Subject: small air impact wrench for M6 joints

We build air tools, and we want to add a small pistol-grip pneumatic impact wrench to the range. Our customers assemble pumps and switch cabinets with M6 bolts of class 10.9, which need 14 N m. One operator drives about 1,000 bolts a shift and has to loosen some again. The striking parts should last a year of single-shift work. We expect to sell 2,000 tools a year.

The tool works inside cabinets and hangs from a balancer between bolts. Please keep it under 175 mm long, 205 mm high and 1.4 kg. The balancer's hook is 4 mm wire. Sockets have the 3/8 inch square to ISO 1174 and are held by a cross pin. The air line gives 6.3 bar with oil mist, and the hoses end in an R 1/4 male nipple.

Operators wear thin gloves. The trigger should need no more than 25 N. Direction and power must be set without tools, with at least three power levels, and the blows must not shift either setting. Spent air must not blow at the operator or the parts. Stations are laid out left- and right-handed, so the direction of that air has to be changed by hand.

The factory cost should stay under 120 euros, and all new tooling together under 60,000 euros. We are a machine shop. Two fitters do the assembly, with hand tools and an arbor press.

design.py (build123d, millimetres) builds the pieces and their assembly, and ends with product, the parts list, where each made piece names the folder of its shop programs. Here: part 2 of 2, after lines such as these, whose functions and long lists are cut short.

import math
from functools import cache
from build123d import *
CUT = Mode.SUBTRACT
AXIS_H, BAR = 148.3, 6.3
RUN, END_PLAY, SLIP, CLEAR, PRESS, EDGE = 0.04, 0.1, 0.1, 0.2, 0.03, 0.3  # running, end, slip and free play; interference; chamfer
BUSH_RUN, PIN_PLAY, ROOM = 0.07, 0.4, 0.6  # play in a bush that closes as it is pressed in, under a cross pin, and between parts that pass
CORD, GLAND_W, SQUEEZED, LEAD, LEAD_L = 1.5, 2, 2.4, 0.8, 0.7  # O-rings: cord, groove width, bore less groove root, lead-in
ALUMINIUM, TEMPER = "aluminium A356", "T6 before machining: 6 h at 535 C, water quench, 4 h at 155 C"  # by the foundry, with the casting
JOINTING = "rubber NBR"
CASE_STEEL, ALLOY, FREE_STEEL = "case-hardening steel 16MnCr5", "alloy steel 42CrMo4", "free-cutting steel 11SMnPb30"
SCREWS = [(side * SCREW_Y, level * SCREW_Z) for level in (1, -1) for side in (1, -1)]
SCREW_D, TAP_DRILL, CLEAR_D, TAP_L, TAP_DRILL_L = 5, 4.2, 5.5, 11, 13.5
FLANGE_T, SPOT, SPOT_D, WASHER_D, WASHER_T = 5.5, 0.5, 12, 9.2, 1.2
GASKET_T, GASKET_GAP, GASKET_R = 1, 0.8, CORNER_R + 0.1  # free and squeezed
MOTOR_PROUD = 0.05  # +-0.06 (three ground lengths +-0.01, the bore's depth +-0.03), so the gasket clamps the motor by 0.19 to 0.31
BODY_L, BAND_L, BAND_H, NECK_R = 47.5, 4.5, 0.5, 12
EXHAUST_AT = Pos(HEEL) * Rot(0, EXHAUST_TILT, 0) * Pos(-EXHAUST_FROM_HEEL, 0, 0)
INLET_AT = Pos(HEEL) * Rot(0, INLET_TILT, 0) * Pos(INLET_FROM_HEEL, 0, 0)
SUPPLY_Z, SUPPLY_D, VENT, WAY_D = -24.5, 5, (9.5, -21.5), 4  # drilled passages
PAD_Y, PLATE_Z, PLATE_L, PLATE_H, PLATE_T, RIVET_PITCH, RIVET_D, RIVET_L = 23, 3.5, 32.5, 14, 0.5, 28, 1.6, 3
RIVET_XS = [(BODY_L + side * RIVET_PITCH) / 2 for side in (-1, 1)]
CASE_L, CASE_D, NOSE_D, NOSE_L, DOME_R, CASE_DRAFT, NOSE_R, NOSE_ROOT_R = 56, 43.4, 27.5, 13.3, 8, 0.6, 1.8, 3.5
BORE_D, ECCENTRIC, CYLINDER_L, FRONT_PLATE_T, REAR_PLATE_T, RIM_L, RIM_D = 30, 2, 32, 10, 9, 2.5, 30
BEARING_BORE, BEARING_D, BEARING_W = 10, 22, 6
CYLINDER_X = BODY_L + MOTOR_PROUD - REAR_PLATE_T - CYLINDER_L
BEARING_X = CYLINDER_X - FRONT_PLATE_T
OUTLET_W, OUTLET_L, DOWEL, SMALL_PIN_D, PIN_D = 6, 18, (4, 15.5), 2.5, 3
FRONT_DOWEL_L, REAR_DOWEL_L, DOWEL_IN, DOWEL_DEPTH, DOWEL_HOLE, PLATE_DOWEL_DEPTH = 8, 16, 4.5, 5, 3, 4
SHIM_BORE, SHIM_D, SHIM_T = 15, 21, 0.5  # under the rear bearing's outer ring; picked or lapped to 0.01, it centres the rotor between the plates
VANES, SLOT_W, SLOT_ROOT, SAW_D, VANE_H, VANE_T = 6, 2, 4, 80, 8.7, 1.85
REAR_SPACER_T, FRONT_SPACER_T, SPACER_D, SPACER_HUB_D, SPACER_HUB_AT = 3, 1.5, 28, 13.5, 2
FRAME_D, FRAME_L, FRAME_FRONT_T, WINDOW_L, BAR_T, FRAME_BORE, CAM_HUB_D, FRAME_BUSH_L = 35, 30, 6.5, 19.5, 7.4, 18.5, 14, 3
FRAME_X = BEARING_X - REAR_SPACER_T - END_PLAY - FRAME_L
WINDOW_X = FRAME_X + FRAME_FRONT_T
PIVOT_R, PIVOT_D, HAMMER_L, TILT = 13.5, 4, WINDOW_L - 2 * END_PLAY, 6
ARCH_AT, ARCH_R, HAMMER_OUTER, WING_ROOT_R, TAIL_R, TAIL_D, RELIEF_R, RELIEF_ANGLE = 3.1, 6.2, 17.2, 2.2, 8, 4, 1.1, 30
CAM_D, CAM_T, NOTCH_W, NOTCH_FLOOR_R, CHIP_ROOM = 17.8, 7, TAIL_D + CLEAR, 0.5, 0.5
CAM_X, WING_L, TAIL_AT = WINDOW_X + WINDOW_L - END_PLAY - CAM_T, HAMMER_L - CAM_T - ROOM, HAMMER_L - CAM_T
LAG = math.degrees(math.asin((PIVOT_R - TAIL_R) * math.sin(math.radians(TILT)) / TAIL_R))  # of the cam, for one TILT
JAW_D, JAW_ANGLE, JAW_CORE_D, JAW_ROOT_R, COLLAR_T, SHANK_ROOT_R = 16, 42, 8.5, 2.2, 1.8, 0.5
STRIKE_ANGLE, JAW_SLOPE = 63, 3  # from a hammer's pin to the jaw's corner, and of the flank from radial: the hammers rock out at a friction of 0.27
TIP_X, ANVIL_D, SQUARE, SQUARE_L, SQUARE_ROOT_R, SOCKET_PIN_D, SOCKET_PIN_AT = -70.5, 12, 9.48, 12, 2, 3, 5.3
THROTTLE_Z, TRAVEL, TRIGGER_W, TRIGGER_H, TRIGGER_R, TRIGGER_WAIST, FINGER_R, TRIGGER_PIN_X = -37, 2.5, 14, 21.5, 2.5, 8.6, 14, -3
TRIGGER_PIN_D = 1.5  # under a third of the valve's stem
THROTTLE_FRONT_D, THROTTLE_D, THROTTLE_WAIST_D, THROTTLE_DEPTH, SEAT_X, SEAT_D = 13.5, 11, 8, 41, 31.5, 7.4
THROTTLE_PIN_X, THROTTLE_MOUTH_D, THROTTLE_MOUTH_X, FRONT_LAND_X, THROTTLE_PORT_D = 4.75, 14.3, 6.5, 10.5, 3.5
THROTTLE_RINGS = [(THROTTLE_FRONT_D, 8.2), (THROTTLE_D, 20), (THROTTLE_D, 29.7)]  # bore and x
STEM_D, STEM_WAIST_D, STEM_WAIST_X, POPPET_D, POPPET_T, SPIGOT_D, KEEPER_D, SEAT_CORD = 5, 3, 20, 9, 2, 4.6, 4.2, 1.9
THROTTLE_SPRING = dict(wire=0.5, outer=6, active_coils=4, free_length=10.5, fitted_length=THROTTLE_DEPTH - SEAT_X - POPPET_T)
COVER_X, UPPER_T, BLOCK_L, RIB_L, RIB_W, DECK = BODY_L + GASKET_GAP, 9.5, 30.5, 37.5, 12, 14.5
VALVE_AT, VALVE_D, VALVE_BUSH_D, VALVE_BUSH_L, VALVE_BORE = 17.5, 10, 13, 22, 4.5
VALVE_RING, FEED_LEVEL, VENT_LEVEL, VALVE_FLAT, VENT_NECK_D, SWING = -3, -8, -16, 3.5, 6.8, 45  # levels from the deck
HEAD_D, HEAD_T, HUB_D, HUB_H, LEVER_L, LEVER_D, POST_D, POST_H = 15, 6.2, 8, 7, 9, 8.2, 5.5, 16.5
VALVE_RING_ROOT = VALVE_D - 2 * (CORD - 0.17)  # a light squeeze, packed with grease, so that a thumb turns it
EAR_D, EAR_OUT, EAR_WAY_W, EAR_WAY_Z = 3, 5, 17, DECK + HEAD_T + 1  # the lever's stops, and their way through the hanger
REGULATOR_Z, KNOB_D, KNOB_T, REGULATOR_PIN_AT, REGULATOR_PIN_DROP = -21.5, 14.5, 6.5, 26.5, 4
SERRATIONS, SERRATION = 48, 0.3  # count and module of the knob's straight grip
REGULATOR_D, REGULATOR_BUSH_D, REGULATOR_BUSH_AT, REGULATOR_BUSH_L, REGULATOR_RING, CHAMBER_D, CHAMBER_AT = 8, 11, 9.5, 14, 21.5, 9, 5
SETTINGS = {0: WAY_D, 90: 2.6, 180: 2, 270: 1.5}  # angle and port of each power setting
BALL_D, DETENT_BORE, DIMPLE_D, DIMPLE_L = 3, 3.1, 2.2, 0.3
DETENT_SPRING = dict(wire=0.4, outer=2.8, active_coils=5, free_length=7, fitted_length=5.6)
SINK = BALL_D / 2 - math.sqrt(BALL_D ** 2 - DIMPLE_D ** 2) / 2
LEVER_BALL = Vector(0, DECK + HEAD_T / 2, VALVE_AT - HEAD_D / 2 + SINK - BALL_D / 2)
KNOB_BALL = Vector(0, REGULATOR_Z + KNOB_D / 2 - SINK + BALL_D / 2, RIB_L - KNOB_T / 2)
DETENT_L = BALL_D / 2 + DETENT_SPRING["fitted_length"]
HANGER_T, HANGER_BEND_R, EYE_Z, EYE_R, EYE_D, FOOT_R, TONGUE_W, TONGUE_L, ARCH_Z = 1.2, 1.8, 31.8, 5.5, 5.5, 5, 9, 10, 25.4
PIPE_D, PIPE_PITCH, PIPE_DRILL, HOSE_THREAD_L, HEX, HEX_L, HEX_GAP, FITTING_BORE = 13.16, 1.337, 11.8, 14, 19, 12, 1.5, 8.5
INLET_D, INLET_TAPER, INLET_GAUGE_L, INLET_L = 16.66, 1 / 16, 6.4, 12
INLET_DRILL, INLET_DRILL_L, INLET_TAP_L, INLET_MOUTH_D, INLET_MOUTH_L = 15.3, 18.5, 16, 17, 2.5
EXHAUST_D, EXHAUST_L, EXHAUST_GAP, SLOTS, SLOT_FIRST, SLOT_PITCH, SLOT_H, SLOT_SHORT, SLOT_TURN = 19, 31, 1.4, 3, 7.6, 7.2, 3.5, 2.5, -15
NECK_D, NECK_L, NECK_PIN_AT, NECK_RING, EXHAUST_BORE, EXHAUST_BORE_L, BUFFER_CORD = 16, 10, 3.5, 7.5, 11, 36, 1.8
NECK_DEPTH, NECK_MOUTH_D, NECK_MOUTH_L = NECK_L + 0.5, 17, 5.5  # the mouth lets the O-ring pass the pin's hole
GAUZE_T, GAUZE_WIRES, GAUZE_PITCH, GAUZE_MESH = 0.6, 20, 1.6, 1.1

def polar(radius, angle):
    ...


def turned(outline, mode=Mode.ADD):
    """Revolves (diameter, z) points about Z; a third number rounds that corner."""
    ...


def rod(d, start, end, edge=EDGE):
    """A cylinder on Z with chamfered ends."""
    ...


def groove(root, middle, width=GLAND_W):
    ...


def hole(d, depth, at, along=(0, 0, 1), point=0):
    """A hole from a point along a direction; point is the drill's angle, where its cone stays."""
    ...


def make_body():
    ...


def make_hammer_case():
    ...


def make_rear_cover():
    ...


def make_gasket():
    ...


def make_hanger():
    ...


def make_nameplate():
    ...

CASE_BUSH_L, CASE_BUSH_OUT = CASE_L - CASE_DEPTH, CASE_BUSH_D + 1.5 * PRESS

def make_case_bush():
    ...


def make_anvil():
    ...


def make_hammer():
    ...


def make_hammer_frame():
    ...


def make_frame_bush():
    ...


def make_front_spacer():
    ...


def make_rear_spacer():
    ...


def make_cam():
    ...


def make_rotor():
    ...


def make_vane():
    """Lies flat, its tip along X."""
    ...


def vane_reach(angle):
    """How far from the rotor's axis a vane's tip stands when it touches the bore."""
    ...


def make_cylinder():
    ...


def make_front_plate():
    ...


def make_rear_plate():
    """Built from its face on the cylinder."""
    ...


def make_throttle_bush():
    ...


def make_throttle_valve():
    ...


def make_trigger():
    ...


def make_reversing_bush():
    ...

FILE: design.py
def lever():
    """The reversing valve's head: two stop ears, the lever with its thumb post, and the hub under the hanger."""
    ear = Vector(VALVE_AT - UPPER_T - EAR_D / 2, -EAR_OUT).rotate(Axis.Z, 180 - SWING)
    with BuildPart() as head:
        with BuildSketch(Plane.XY.offset(END_PLAY)) as plan:
            Circle(HEAD_D / 2)
            with Locations((LEVER_L, 0)):
                Circle(LEVER_D / 2)
            with Locations((ear.X, ear.Y), (ear.X, -ear.Y)):
                Circle(EAR_D / 2)
            fillet([v for v in plan.vertices() if abs(v.Y) > 1 and abs(Vector(v).length - HEAD_D / 2) < 0.01], 1)
        extrude(amount=HEAD_T - END_PLAY)
        rod(HUB_D, 1, HUB_H, 0.4)
        with BuildSketch(Plane.XY.offset(HEAD_T)), Locations((LEVER_L, 0)):
            Circle(POST_D / 2)
        extrude(amount=POST_H - HEAD_T)
        fillet(head.edges().sort_by(Axis.Z)[-1], 0.8)
    return head.part


VALVE_L, FLAT_TOP = VALVE_BUSH_L - 0.5, FEED_LEVEL + WAY_D / 2


def make_reversing_valve():
    with BuildPart() as valve:
        add(lever())
        rod(VALVE_D - BUSH_RUN, -VALVE_L, 1)
        groove(VALVE_RING_ROOT, VALVE_RING)
        groove(VENT_NECK_D, VENT_LEVEL, WAY_D)
        with Locations(*[(0, side * (VALVE_FLAT + 2), (FLAT_TOP + VENT_LEVEL) / 2) for side in (1, -1)]):
            Box(VALVE_D, 4, FLAT_TOP - VENT_LEVEL, mode=CUT)
        hole(VALVE_BORE, VALVE_L + FLAT_TOP, (0, 0, -VALVE_L), point=140)
        hole(WAY_D, VALVE_D, (0, 0, FEED_LEVEL), (-1, 0, 0))
        for angle in (180 - SWING, 180 + SWING):
            hole(DIMPLE_D, DIMPLE_L, (*polar(HEAD_D / 2, angle), HEAD_T / 2), polar(-1, angle), 118)
    return valve.part


def make_regulator_bush():
    """Built, like its valve, from the cover's face."""
    start, end = REGULATOR_BUSH_AT, REGULATOR_BUSH_AT + REGULATOR_BUSH_L
    with BuildPart() as bush:
        rod(REGULATOR_BUSH_D + PRESS, start, end)
        turned([(0, start), (REGULATOR_D, start), (REGULATOR_D, end - LEAD_L), (REGULATOR_D + LEAD, end), (0, end)], CUT)
        hole(SUPPLY_D, REGULATOR_D, (0, 0, VALVE_AT), (0, 1, 0))
    return bush.part


KNOB_COLLAR_D, KNOB_COLLAR_AT = REGULATOR_BUSH_D - CLEAR, REGULATOR_BUSH_AT + REGULATOR_BUSH_L + PIN_PLAY
KNOB_GROOVES = [(REGULATOR_D - SQUEEZED, REGULATOR_RING, GLAND_W), (2 * REGULATOR_PIN_DROP - PIN_D - PIN_PLAY, REGULATOR_PIN_AT, PIN_D + CLEAR)]


def make_regulator_valve():
    with BuildPart() as valve:
        rod(REGULATOR_D - BUSH_RUN, REGULATOR_BUSH_AT, BLOCK_L)
        rod(KNOB_COLLAR_D, KNOB_COLLAR_AT, BLOCK_L + 2)
        rod(KNOB_D, RIB_L - KNOB_T, RIB_L)
        with BuildSketch(Plane.XY.offset(RIB_L)), PolarLocations(KNOB_D / 2 - 2.25 * SERRATION, SERRATIONS, 180 / SERRATIONS):
            Trapezoid(0.75, 0.8, 76, rotation=90, align=(Align.CENTER, Align.MAX))
        extrude(amount=-KNOB_T, mode=CUT)
        for root, middle, width in KNOB_GROOVES:
            groove(root, middle, width)
        hole(SUPPLY_D, VALVE_AT + WAY_D / 2 - REGULATOR_BUSH_AT, (0, 0, REGULATOR_BUSH_AT), point=140)
        for setting, port in SETTINGS.items():
            hole(port, REGULATOR_D, (0, 0, VALVE_AT), polar(1, 90 + setting))
            hole(DIMPLE_D, DIMPLE_L, (*polar(KNOB_D / 2, 90 + setting), KNOB_BALL.Z), polar(-1, 90 + setting), 118)
    return valve.part


FITTING_END, HOSE_DRILL_L = -HEX_GAP - HEX_L, HOSE_THREAD_L + 2.1
FITTING = [(HEX - 0.5, FITTING_END), (HEX + 4.5, FITTING_END + 1.5), (HEX + 4.5, -HEX_GAP - 1.5), (HEX - 0.5, -HEX_GAP),
           (INLET_D, -HEX_GAP), (INLET_D, INLET_L - 1), (INLET_D - 2, INLET_L)]


def make_hose_fitting():
    with BuildPart() as fitting:
        with BuildSketch(Plane.XY.offset(FITTING_END)):
            RegularPolygon(HEX / 2, 6, major_radius=False)
        extrude(amount=INLET_L - FITTING_END)
        turned([(0, FITTING_END), *FITTING, (0, INLET_L)], Mode.INTERSECT)
        hole(PIPE_D, HOSE_THREAD_L, (0, 0, FITTING_END))
        hole(PIPE_DRILL, HOSE_DRILL_L, (0, 0, FITTING_END), point=140)
        hole(FITTING_BORE, INLET_L - FITTING_END, (0, 0, FITTING_END))
    return fitting.part

NECK_GROOVES = [(NECK_D - SLIP, (CLEAR - EXHAUST_GAP) / 2, EXHAUST_GAP + CLEAR), (NECK_D - PIN_D - PIN_PLAY, NECK_PIN_AT, PIN_D + CLEAR),
                (NECK_D - SQUEEZED, NECK_RING, GLAND_W)]
SLOT_LEVELS = [-SLOT_FIRST - k * SLOT_PITCH for k in range(SLOTS)]


def make_exhaust_cover():
    with BuildPart() as cover:
        rod(EXHAUST_D, -EXHAUST_L, -EXHAUST_GAP)
        rod(NECK_MOUTH_D - CLEAR, -EXHAUST_GAP - 1, NECK_PIN_AT)
        rod(NECK_D - SLIP, 0, NECK_L)
        for root, middle, width in NECK_GROOVES:
            groove(root, middle, width)
        hole(EXHAUST_BORE, EXHAUST_BORE_L, (0, 0, NECK_L), (0, 0, -1), 140)
        with Locations(*[(0, -SLOT_SHORT - 5, level) for level in SLOT_LEVELS]):
            Box(2 * EXHAUST_D, 10, SLOT_H, mode=CUT)
    return cover.part


def make_spring(spring):
    with BuildPart() as coil:
        with BuildSketch():
            Circle(spring["outer"] / 2)
            Circle(spring["outer"] / 2 - spring["wire"], mode=CUT)
        extrude(amount=spring["fitted_length"])
    return coil.part


def make_throttle_spring():
    return make_spring(THROTTLE_SPRING)


def make_detent_spring():
    return make_spring(DETENT_SPRING)


# Bought parts
def make_screw(length):
    """ISO 4762 M5."""
    with BuildPart() as screw:
        turned([(0, -length), (3.8, -length), (SCREW_D, 0.6 - length), (SCREW_D, 0), (8.5, 0), (8.5, 4.5), (7.7, 5), (0, 5)])
        with BuildSketch(Plane.XY.offset(5)):
            RegularPolygon(2, 6, major_radius=False)
        extrude(amount=-2.75, mode=CUT)
    return screw.part


def make_spring_washer():
    with BuildPart() as washer:
        turned([(5.1, 0), (WASHER_D, 0), (WASHER_D, WASHER_T), (5.1, WASHER_T)])
        with Locations(Location((WASHER_D / 2, 0, WASHER_T / 2), (30, 0, 0))):
            Box(WASHER_D / 2, 0.35, 4 * WASHER_T, mode=CUT)
    return washer.part


def make_spring_pin(d, length):
    """ISO 8752, about its middle."""
    with BuildPart() as pin:
        rod(d, -length / 2, length / 2, 0.2)
        Cylinder(0.3 * d, length, mode=CUT)
        with Locations((0, -d / 2, 0)):
            Box(0.3, d, length, mode=CUT)
    return pin.part


def make_rivet():
    """ISO 8746."""
    with BuildPart() as rivet:
        turned([(0, -RIVET_L), (1.2, -RIVET_L), (RIVET_D, 0.5 - RIVET_L), (RIVET_D, 0), (2.8, 0), (2.8, 1, 0.95), (0, 1)])
    return rivet.part


def make_hammer_pin():
    with BuildPart() as pin:
        rod(PIVOT_D + 0.01, 0, FRAME_L)
    return pin.part


def make_bearing_ring(inside, outside):
    with BuildPart() as ring:
        rod(outside, 0, BEARING_W)
        hole(inside, BEARING_W, (0, 0, 0))
    return ring.part


def make_shim():
    """DIN 988."""
    with BuildPart() as shim:
        with BuildSketch():
            Circle(SHIM_D / 2)
            Circle(SHIM_BORE / 2, mode=CUT)
        extrude(amount=SHIM_T)
    return shim.part


def make_o_ring(bore, cord=CORD):
    with BuildPart() as ring:
        Torus((bore + cord) / 2, cord / 2)
    return ring.part


def make_gauze():
    """A tube of wire gauze."""
    with BuildPart() as gauze:
        with BuildSketch():
            Circle((EXHAUST_BORE - SLIP) / 2)
            Circle((EXHAUST_BORE - SLIP) / 2 - GAUZE_T, mode=CUT)
        extrude(amount=EXHAUST_BORE_L)
        with Locations((0, 0, EXHAUST_BORE_L / 2)), PolarLocations(EXHAUST_BORE / 2, GAUZE_WIRES), Locations(Plane.YZ):
            with GridLocations(0, GAUZE_PITCH, 1, int(EXHAUST_BORE_L / GAUZE_PITCH)):
                Box(GAUZE_MESH, GAUZE_MESH, 4 * GAUZE_T, mode=CUT)
    return gauze.part


def make_ball():
    with BuildPart() as ball:
        Sphere(BALL_D / 2)
    return ball.part


if __name__ == "__main__":
    tool = Pos(0, 0, AXIS_H)
    on_axis = lambda x, z=0, turn=0: tool * Pos(x, 0, z) * Plane.YZ.location * Rot(0, 0, turn)
    across = lambda x, z: tool * Pos(x, 0, z) * Rot(90, 0, 0)
    throttle, cover, regulator = on_axis(0, THROTTLE_Z), on_axis(COVER_X), on_axis(COVER_X, REGULATOR_Z)
    deck, exhaust = tool * Pos(COVER_X + VALVE_AT, 0, DECK), tool * EXHAUST_AT
    pivots = [on_axis(WINDOW_X + END_PLAY, turn=turn) * Pos(0, PIVOT_R, 0) for turn in (0, 180)]
    tails = [pivot * Rot(0, 0, -TILT) * Pos(0, TAIL_R - PIVOT_R, WING_L + 3) for pivot in pivots]
    vane_angles = [LAG + k * 360 / VANES for k in range(VANES)]
    slots = [on_axis(CYLINDER_X + CYLINDER_L / 2, turn=angle) * Pos(vane_reach(angle), 0, 0) for angle in vane_angles]
    front_seats = [on_axis(-FLANGE_T) * Pos(at) * Rot(180, 0, 0) for at in SCREWS]
    upper_seats = [cover * Pos(*at, UPPER_T + HANGER_T) for at in SCREWS[:2]]
    lower_seats = [cover * Pos(*at, FLANGE_T) for at in SCREWS[2:]]
    detents = [cover * Pos(LEVER_BALL) * Rot(180, 0, 0), cover * Pos(KNOB_BALL) * Rot(-90, 0, 0)]
    bearings = [on_axis(BEARING_X), on_axis(BODY_L + MOTOR_PROUD - BEARING_W)]
    hammer, vane, ball, detent_spring, hammer_pin = make_hammer(), make_vane(), make_ball(), make_detent_spring(), make_hammer_pin()
    screw, long_screw, washer, rivet = make_screw(16), make_screw(20), make_spring_washer(), make_rivet()
    bush_ring = make_o_ring(8.5)
    inner_ring, outer_ring = make_bearing_ring(BEARING_BORE, 13.8), make_bearing_ring(13.9, BEARING_D)
    assembly = Compound(children=[
        tool * make_body(),  # Body-1
        on_axis(0) * make_hammer_case(),  # Hammer case-1
        cover * make_rear_cover(),  # Rear cover-1
        on_axis((BODY_L + COVER_X - GASKET_T) / 2) * make_gasket(),  # Gasket-1
        cover * Pos(0, 0, UPPER_T) * make_hanger(),  # Hanger-1
        across(BODY_L / 2, PLATE_Z) * Pos(0, 0, PAD_Y - PLATE_T) * make_nameplate(),  # Nameplate-1
        *[across(x, PLATE_Z) * Pos(0, 0, PAD_Y) * rivet for x in RIVET_XS],  # Drive rivet
        *[seat * washer for seat in front_seats + lower_seats + upper_seats],  # Spring washer
        *[seat * Pos(0, 0, WASHER_T) * screw for seat in front_seats + lower_seats],  # Cap screw
        *[seat * Pos(0, 0, WASHER_T) * long_screw for seat in upper_seats],  # Long cap screw
        on_axis(-CASE_L) * make_case_bush(),  # Case bush-1
        on_axis(-GLAND_W / 2) * make_o_ring(35.5),  # Case O-ring-1
        on_axis(TIP_X, turn=90 - STRIKE_ANGLE - JAW_ANGLE / 2) * make_anvil(),  # Anvil-1
        on_axis(FRAME_X - FRONT_SPACER_T) * make_front_spacer(),  # Front spacer-1
        on_axis(FRAME_X) * make_frame_bush(),  # Frame bush-1
        on_axis(FRAME_X) * make_hammer_frame(),  # Hammer frame-1
        *[pivot * Rot(0, 0, -TILT) * Pos(0, -PIVOT_R, 0) * hammer for pivot in pivots],  # Hammer
        *[pivot * Pos(0, 0, -END_PLAY - FRAME_FRONT_T) * hammer_pin for pivot in pivots],  # Hammer pin
        on_axis(CAM_X, turn=LAG) * make_cam(),  # Cam-1
        on_axis(BEARING_X - REAR_SPACER_T) * make_rear_spacer(),  # Rear spacer-1
        on_axis(CYLINDER_X, turn=LAG) * make_rotor(),  # Rotor-1
        *[slot * Plane.ZX.location * vane for slot in slots],  # Vane
        on_axis(CYLINDER_X) * make_cylinder(),  # Cylinder-1
        on_axis(BEARING_X) * make_front_plate(),  # Front plate-1
        on_axis(CYLINDER_X + CYLINDER_L) * make_rear_plate(),  # Rear plate-1
        *[place * inner_ring for place in bearings],  # Bearing inner ring
        *[place * outer_ring for place in bearings],  # Bearing outer ring
        bearings[1] * Pos(0, 0, -SHIM_T) * make_shim(),  # Rotor shim-1
        on_axis(CYLINDER_X + DOWEL_IN - FRONT_DOWEL_L / 2) * Pos(DOWEL) * make_spring_pin(SMALL_PIN_D, FRONT_DOWEL_L),  # Front motor pin-1
        on_axis(CYLINDER_X + CYLINDER_L - DOWEL_IN + REAR_DOWEL_L / 2) * Pos(DOWEL) * make_spring_pin(SMALL_PIN_D, REAR_DOWEL_L),  # Rear motor pin-1
        throttle * make_throttle_bush(),  # Throttle bush-1
        throttle * Pos(0, 0, THROTTLE_RINGS[0][1]) * make_o_ring(11),  # Front bush O-ring-1
        *[throttle * Pos(0, 0, x) * bush_ring for _, x in THROTTLE_RINGS[1:]],  # Bush O-ring
        across(THROTTLE_PIN_X, THROTTLE_Z - THROTTLE_FRONT_D / 2) * make_spring_pin(SMALL_PIN_D, 22),  # Throttle pin-1
        throttle * make_throttle_valve(),  # Throttle valve-1
        throttle * Pos(0, 0, SEAT_X - SEAT_CORD / 2) * make_o_ring(2.8, SEAT_CORD),  # Seat O-ring-1
        throttle * Pos(0, 0, SEAT_X + POPPET_T) * make_throttle_spring(),  # Throttle spring-1
        throttle * make_trigger(),  # Trigger-1
        across(TRIGGER_PIN_X, THROTTLE_Z) * make_spring_pin(TRIGGER_PIN_D, 12),  # Trigger pin-1
        deck * make_reversing_bush(),  # Reversing bush-1
        deck * Rot(0, 0, -SWING) * make_reversing_valve(),  # Reversing valve-1
        deck * Pos(0, 0, VALVE_RING) * make_o_ring(7),  # Reversing O-ring-1
        regulator * make_regulator_bush(),  # Regulator bush-1
        regulator * make_regulator_valve(),  # Regulator valve-1
        regulator * Pos(0, 0, REGULATOR_RING) * make_o_ring(5.5),  # Regulator O-ring-1
        across(COVER_X + REGULATOR_PIN_AT, REGULATOR_Z - REGULATOR_PIN_DROP) * make_spring_pin(PIN_D, 12),  # Regulator pin-1
        *[place * ball for place in detents],  # Detent ball
        *[place * Pos(0, 0, BALL_D / 2) * detent_spring for place in detents],  # Detent spring
        tool * INLET_AT * Rot(0, 0, -10) * make_hose_fitting(),  # Hose fitting-1
        exhaust * Rot(0, 0, SLOT_TURN) * make_exhaust_cover(),  # Exhaust cover-1
        exhaust * Pos(0, 0, NECK_L - EXHAUST_BORE_L) * make_gauze(),  # Silencer gauze-1
        exhaust * Pos(0, 0, NECK_RING) * make_o_ring(13.5),  # Neck O-ring-1
        exhaust * Pos(0, 0, -EXHAUST_GAP / 2) * make_o_ring(NECK_D, BUFFER_CORD),  # Shoulder O-ring-1
        exhaust * Pos(NECK_D / 2, 0, NECK_PIN_AT) * Rot(90, 0, 0) * make_spring_pin(PIN_D, 24),  # Exhaust pin-1
    ])

    REAR, FRONT, UP, NEAR = [1, 0, 0], [-1, 0, 0], [0, 0, 1], [0, -1, 0]
    PAINT, BLACK, STEEL, BRIGHT = "#85878a paint", "blackened steel", "ground steel", "chrome"
    made = lambda name, material, finish, **more: {name: {"folder": name.lower().replace(" ", "_"), "material": material, "finish": finish, **more}}
    thread = lambda male, d, pitch, start, end: {"male": male, "d": d, "pitch": pitch, "from": start, "to": end}
    spring_pin = lambda size: {"bought": f"slotted spring pin ISO 8752 {size}, heavy duty", "material": "spring steel", "finish": BLACK}
    o_ring = lambda size: {"bought": f"ORING {size}", "material": "rubber NBR"}
    copies = lambda name, first, last: [f"{name}-{k}" for k in range(first, last + 1)]
    put = lambda names, way, travel, **more: {"put": names if isinstance(names, list) else [names], "from": way, "travel": travel, **more}
    first = lambda name: {"put": [name]}
    hinge = lambda name, on, moves, place, axis, **more: {"name": name, "type": "hinge", "on": on, "moves": moves, "at": place.position, "axis": axis, **more}
    slide = lambda name, on, place, axis, span, **more: {"name": name, "type": "slide", "on": on, "moves": name, "at": place.position, "axis": axis, "range": span, **more}
    exhaust_out, inlet_out = -exhaust.z_axis.direction, -INLET_AT.z_axis.direction

    def blow(start):
        return [{"move": {"rotor": start + 2 * LAG, "release": 2 * LAG}, "seconds": 0.1},
                {"move": {"rotor": start + 2 * LAG + 68}, "seconds": 0.15, "steady": True},
                {"move": {"rotor": start + 88, "release": 0}, "seconds": 0.1, "steady": True},
                {"move": {"rotor": start + 210}, "seconds": 0.3, "steady": True}]

    product = {
        "name": "Pneumatic impact wrench, 3/8 inch square drive", "yearly": 2000, "stands": False,
        "pieces": {
            **made("Body", ALUMINIUM, PAINT, threads=[thread(False, INLET_D, PIPE_PITCH, (INLET_AT * Pos(0, 0, INLET_MOUTH_L)).position, (INLET_AT * Pos(0, 0, INLET_TAP_L)).position)]),
            **made("Hammer case", ALUMINIUM, PAINT), **made("Rear cover", ALUMINIUM, PAINT),
            **made("Gasket", JOINTING, "dark grey"),
            **made("Hanger", "structural steel S355", BLACK), **made("Nameplate", "aluminium 5052-H32", "aluminium"),
            **made("Case bush", "phosphor bronze", "bronze"), **made("Anvil", CASE_STEEL, BLACK),
            **made("Front spacer", CASE_STEEL, STEEL), **made("Rear spacer", CASE_STEEL, STEEL), **made("Frame bush", CASE_STEEL, STEEL),
            **made("Hammer frame", ALLOY, STEEL), **made("Hammer", CASE_STEEL, STEEL), **made("Cam", CASE_STEEL, STEEL),
            **made("Rotor", ALLOY, STEEL), **made("Vane", "phenolic laminate", "brown plastic"),
            **made("Cylinder", "cast iron", "cast iron"), **made("Front plate", "cast iron", "cast iron"), **made("Rear plate", "cast iron", "cast iron"),
            **made("Throttle bush", "brass C360", "brass"), **made("Throttle valve", FREE_STEEL, BLACK),
            **made("Throttle spring", "stainless steel 304", "stainless steel"), **made("Trigger", "PA6-GF30", "#3a3a3c plastic"),
            **made("Reversing bush", "brass C360", "brass"), **made("Reversing valve", CASE_STEEL, BLACK),
            **made("Regulator bush", "brass C360", "brass"), **made("Regulator valve", FREE_STEEL, BLACK),
            **made("Detent spring", "spring steel", "spring steel"), **made("Exhaust cover", FREE_STEEL, BRIGHT),
            **made("Hose fitting", FREE_STEEL, BRIGHT, threads=[thread(True, INLET_D, PIPE_PITCH, [0, 0, INLET_MOUTH_L], [0, 0, INLET_L])]),
            "Cap screw": {"bought": "ISO4762 M5x16", "finish": BLACK}, "Long cap screw": {"bought": "ISO4762 M5x20", "finish": BLACK},
            "Spring washer": {"bought": "spring lock washer M5, DIN 127 B, 5.1 x 9.2 x 1.2", "material": "spring steel", "finish": "zinc steel", "grams": 0.4},
            "Drive rivet": {"bought": "grooved pin 1.6 x 3, round head, steel, ISO 8746", "material": "mild steel", "finish": "zinc steel", "grams": 0.08},
            "Hammer pin": {"bought": "hardened dowel pin 4 m6 x 30, steel, ISO 8734", "material": "hardened steel, 60 HRC", "finish": STEEL, "grams": 3},
            "Bearing inner ring": {"bought": "BEARING 6900"}, "Bearing outer ring": {"bought": "BEARING 6900"}, "Detent ball": {"bought": "BALL 3"},
            "Rotor shim": {"bought": "shim ring 15 x 21 x 0.5, steel, DIN 988", "material": "steel strip, cold rolled", "finish": "steel", "grams": 0.7},
            "Front motor pin": spring_pin("2.5 x 8"), "Rear motor pin": spring_pin("2.5 x 16"), "Throttle pin": spring_pin("2.5 x 22"),
            "Trigger pin": spring_pin("1.5 x 12"), "Regulator pin": spring_pin("3 x 12"), "Exhaust pin": spring_pin("3 x 24"),
            "Case O-ring": o_ring("35.5x1.5"), "Front bush O-ring": o_ring("11x1.5"), "Bush O-ring": o_ring("8.5x1.5"), "Seat O-ring": o_ring("2.8x1.9"),
            "Reversing O-ring": o_ring("7x1.5"), "Regulator O-ring": o_ring("5.5x1.5"), "Neck O-ring": o_ring("13.5x1.5"), "Shoulder O-ring": o_ring("16x1.8"),
            "Silencer gauze": {"bought": "wire gauze filter tube 11 x 36, stainless", "material": "stainless steel", "finish": "stainless steel", "grams": 2}},
        "bodies": {
            "housing": ["Body-1"], "trigger": ["Trigger-1", "Trigger pin-1", "Throttle valve-1", "Seat O-ring-1"],
            # The spacers, the front bearing's inner ring, the frame bush and the hammer pins are captive, but free to slip round
            "rotor": ["Rotor-1", "Cam-1", "Rear spacer-1", *copies("Bearing inner ring", 1, 2)],
            "hammer frame": ["Hammer frame-1", "Frame bush-1", "Front spacer-1", *copies("Hammer pin", 1, 2)],
            "hammer 1": ["Hammer-1"], "hammer 2": ["Hammer-2"], "anvil": ["Anvil-1"],
            **{f"vane {k}": [f"Vane-{k}"] for k in range(1, VANES + 1)},
            "lever": ["Reversing valve-1", "Reversing O-ring-1"], "knob": ["Regulator valve-1", "Regulator O-ring-1"],
            "ball 1": ["Detent ball-1"], "ball 2": ["Detent ball-2"], "exhaust": ["Exhaust cover-1", "Neck O-ring-1", "Silencer gauze-1"]},
        "joins": [[a, b, "press"] for a, b in [
            ("Case bush-1", "Hammer case-1"), ("Reversing bush-1", "Rear cover-1"), ("Regulator bush-1", "Rear cover-1"),
            ("Bearing outer ring-1", "Front plate-1"), ("Bearing outer ring-2", "Rear plate-1"),
            ("Bearing inner ring-2", "Rotor-1"),
            ("Front motor pin-1", "Cylinder-1"), ("Rear motor pin-1", "Cylinder-1"), ("Trigger pin-1", "Trigger-1"), ("Trigger pin-1", "Throttle valve-1"),
            ("Throttle pin-1", "Body-1"), ("Exhaust pin-1", "Body-1"), ("Regulator pin-1", "Rear cover-1"),
            ("Drive rivet-1", "Body-1"), ("Drive rivet-2", "Body-1")]],

        "joints": [
            slide("trigger", "housing", throttle, REAR, [0, TRAVEL]),
            hinge("rotor", "housing", "rotor", bearings[0], FRONT),
            # The frame runs on the cam's hub and on its bush; the jaws and the cam rock the hammers
            hinge("release", "rotor", "hammer frame", on_axis(CAM_X + CAM_T + 2), REAR, range=[0, 2 * LAG], holds_by="load"),
            *[hinge(f"rock {k}", "hammer frame", f"hammer {k}", pivot * Pos(0, 0, HAMMER_L / 2), REAR, range=[-0.1, 2 * TILT + 0.1]) for k, pivot in enumerate(pivots, 1)],
            hinge("anvil", "housing", "anvil", on_axis(CASE_BUSH_L / 2 - CASE_L), FRONT),
            *[slide(f"vane {k}", "rotor", slot, slot.x_axis.direction, [vane_reach(90) - vane_reach(angle) - 0.05, vane_reach(-90) - vane_reach(angle) + 0.05], holds_by="load")
              for k, (slot, angle) in enumerate(zip(slots, vane_angles), 1)],
            hinge("reverse", "housing", "lever", deck, UP, range=[0, 2 * SWING], holds_by=["Detent ball-1", "Reversing valve-1"]),
            hinge("power", "housing", "knob", regulator * Pos(0, 0, VALVE_AT), FRONT, holds_by=["Detent ball-2", "Regulator valve-1"]),
            *[slide(f"ball {k}", "housing", place, place.z_axis.direction, [-0.05, SINK + 0.1]) for k, place in enumerate(detents, 1)],
            hinge("swivel", "housing", "exhaust", exhaust, exhaust_out, holds_by=["Shoulder O-ring-1", "Exhaust cover-1"])],
        "stops": [{"joint": "trigger", "at": 0, "between": ["Throttle valve-1", "Throttle bush-1"]},
                  {"joint": "trigger", "at": TRAVEL, "between": ["Trigger-1", "Body-1"]},
                  *[{"joint": "reverse", "at": at, "between": ["Reversing valve-1", "Rear cover-1"]} for at in (0, 2 * SWING)],
                  *[{"joint": "release", "at": at, "between": ["Hammer-1", "Hammer frame-1"]} for at in (0, 2 * LAG)]],
        "loops": [{"between": ["rotor", f"hammer {k}"], "type": "slot", "at": tail.position, "axis": REAR, "along": on_axis(0, turn=LAG).y_axis.direction}
                  for k, tail in enumerate(tails, 1)],
        "followers": [{"joint": "anvil", "between": ["Anvil-1", "Hammer-1"], "pushed": True},  # both hammers strike at once
                      *[{"joint": f"vane {k}", "between": [f"Vane-{k}", "Cylinder-1"], "toward": 1} for k in range(1, VANES + 1)],
                      {"joint": "ball 1", "between": ["Detent ball-1", "Reversing valve-1"], "toward": -1},
                      {"joint": "ball 2", "between": ["Detent ball-2", "Regulator valve-1"], "toward": -1}],
        "springs": [{"copy": "Throttle spring-1", "from": ["trigger", (throttle * Pos(0, 0, SEAT_X + POPPET_T)).position],
                     "to": ["housing", (throttle * Pos(0, 0, THROTTLE_DEPTH)).position]},
                    *[{"copy": f"Detent spring-{k}", "from": [f"ball {k}", (place * Pos(0, 0, BALL_D / 2)).position],
                       "to": ["housing", (place * Pos(0, 0, DETENT_L)).position]} for k, place in enumerate(detents, 1)]],
        "order": [
            first("Body-1"),
            {"group": "valve", "steps": [first("Throttle valve-1"), put("Seat O-ring-1", FRONT, 40)]},
            {"group": "throttle", "steps": [
                first("Throttle bush-1"), put("Front bush O-ring-1", REAR, 30), put("Bush O-ring-1", REAR, 20), put("Bush O-ring-2", REAR, 10),
                put("@valve", REAR, 45), put("Trigger-1", FRONT, 15), put("Trigger pin-1", NEAR, 20), put("Throttle spring-1", REAR, 10)]},
            put("@throttle", FRONT, 60), put("Throttle pin-1", NEAR, 30),
            {"group": "rear plate", "steps": [first("Rear plate-1"), put("Rotor shim-1", REAR, 10), put(["Bearing outer ring-2", "Bearing inner ring-2"], REAR, 10)]},
            {"group": "front plate", "steps": [first("Front plate-1"), put(["Bearing outer ring-1", "Bearing inner ring-1"], FRONT, 12)]},
            {"group": "cylinder", "steps": [first("Cylinder-1"), put("Front motor pin-1", FRONT, 10), put("Rear motor pin-1", REAR, 10)]},
            {"group": "motor", "steps": [
                first("Rotor-1"), put("@rear plate", REAR, 15), *[put(f"Vane-{k}", slot.x_axis.direction, 20) for k, slot in enumerate(slots, 1)],
                put("@cylinder", FRONT, 75), put("@front plate", FRONT, 35)]},
            put("@motor", REAR, 75),
            {"group": "reversing valve", "steps": [first("Reversing valve-1"), put("Reversing O-ring-1", [0, 0, -1], 25)]},
            {"group": "regulator", "steps": [first("Regulator valve-1"), put("Regulator O-ring-1", FRONT, 20)]},
            {"group": "cover", "steps": [
                first("Rear cover-1"), put("Reversing bush-1", UP, 40), put("Regulator bush-1", REAR, 35),
                put("Detent spring-1", REAR, 40), put("Detent ball-1", REAR, 35),
                put("@reversing valve", UP, 40, aside={"Detent ball-1": [-1, 0, 0]}),
                put("Detent spring-2", [0, 0, -1], 30), put("Detent ball-2", [0, 0, -1], 25),
                put("@regulator", REAR, 35, aside={"Detent ball-2": [0, 0, 1]}), put("Regulator pin-1", NEAR, 30)]},
            put("Gasket-1", REAR, 10), put("@cover", REAR, 15), put("Hanger-1", UP, 25),
            put(copies("Spring washer", 5, 8), REAR, 40), put(copies("Cap screw", 5, 6), REAR, 50), put(copies("Long cap screw", 1, 2), REAR, 50),
            {"group": "clutch", "steps": [
                first("Hammer frame-1"), put("Cam-1", FRONT, 35), put("Hammer-1", UP, 25), put("Hammer-2", [0, 0, -1], 25),
                put(copies("Hammer pin", 1, 2), FRONT, 35), put("Anvil-1", FRONT, 25), put("Frame bush-1", FRONT, 45), put("Front spacer-1", FRONT, 45)]},
            put("Rear spacer-1", FRONT, 20), put("@clutch", FRONT, 20), put("Case O-ring-1", FRONT, 75),
            {"group": "case", "steps": [first("Hammer case-1"), put("Case bush-1", REAR, 60)]}, put("@case", FRONT, 75),
            *[step for k, (y, z) in enumerate(SCREWS, 1) for step in (
                {"group": f"screw {k}", "steps": [first(f"Cap screw-{k}"), put(f"Spring washer-{k}", REAR, 20)]},
                {"put": [f"@screw {k}"], "path": [[-15, 0, 0], [0, y, z]]})],
            {"group": "exhaust", "steps": [first("Exhaust cover-1"), put("Silencer gauze-1", -exhaust_out, 40),
                                           put("Shoulder O-ring-1", -exhaust_out, 15), put("Neck O-ring-1", -exhaust_out, 8)]},
            put("@exhaust", exhaust_out, 20), put("Exhaust pin-1", NEAR, 35),
            put("Hose fitting-1", inlet_out, 20), put("Nameplate-1", NEAR, 5), put(copies("Drive rivet", 1, 2), NEAR, 8)],
        "show": [{"move": {"power": 90}, "seconds": 0.3}, {"move": {"power": 0}, "seconds": 0.3}, {"move": {"trigger": TRAVEL}, "seconds": 0.3},
                 {"move": {"rotor": 720}, "seconds": 2, "steady": True}, *[step for k in range(4) for step in blow(720 + 210 * k)],
                 {"move": {"trigger": 0}, "seconds": 0.3}, {"move": {"reverse": 2 * SWING}, "seconds": 0.6}],
        "spec": {
            "size": [156, None, None], "grams": 1200, "mates": [["Hose fitting-1", "Rp1/4"]],
            "work": [{"drive": "trigger", "by": "finger", "out": "trigger", "travel": TRAVEL, "newtons": 20}],
            "loads": [{"joint": "anvil", "newton_metres": 70}, {"joint": "rotor", "newton_metres": 25},
                      {"in": "Body-1", "bar": BAR}, {"in": "Rear cover-1", "bar": BAR}],
            "flows": [{"of": "air", "bar": BAR, "bore": 3, "open": {"trigger": TRAVEL}, "shut": {"trigger": 0},
                       "in": (tool * INLET_AT * Pos(0, 0, FITTING_END + 2)).position, "out": (exhaust * Pos(0, 0, SLOT_LEVELS[1])).position}]},
    }
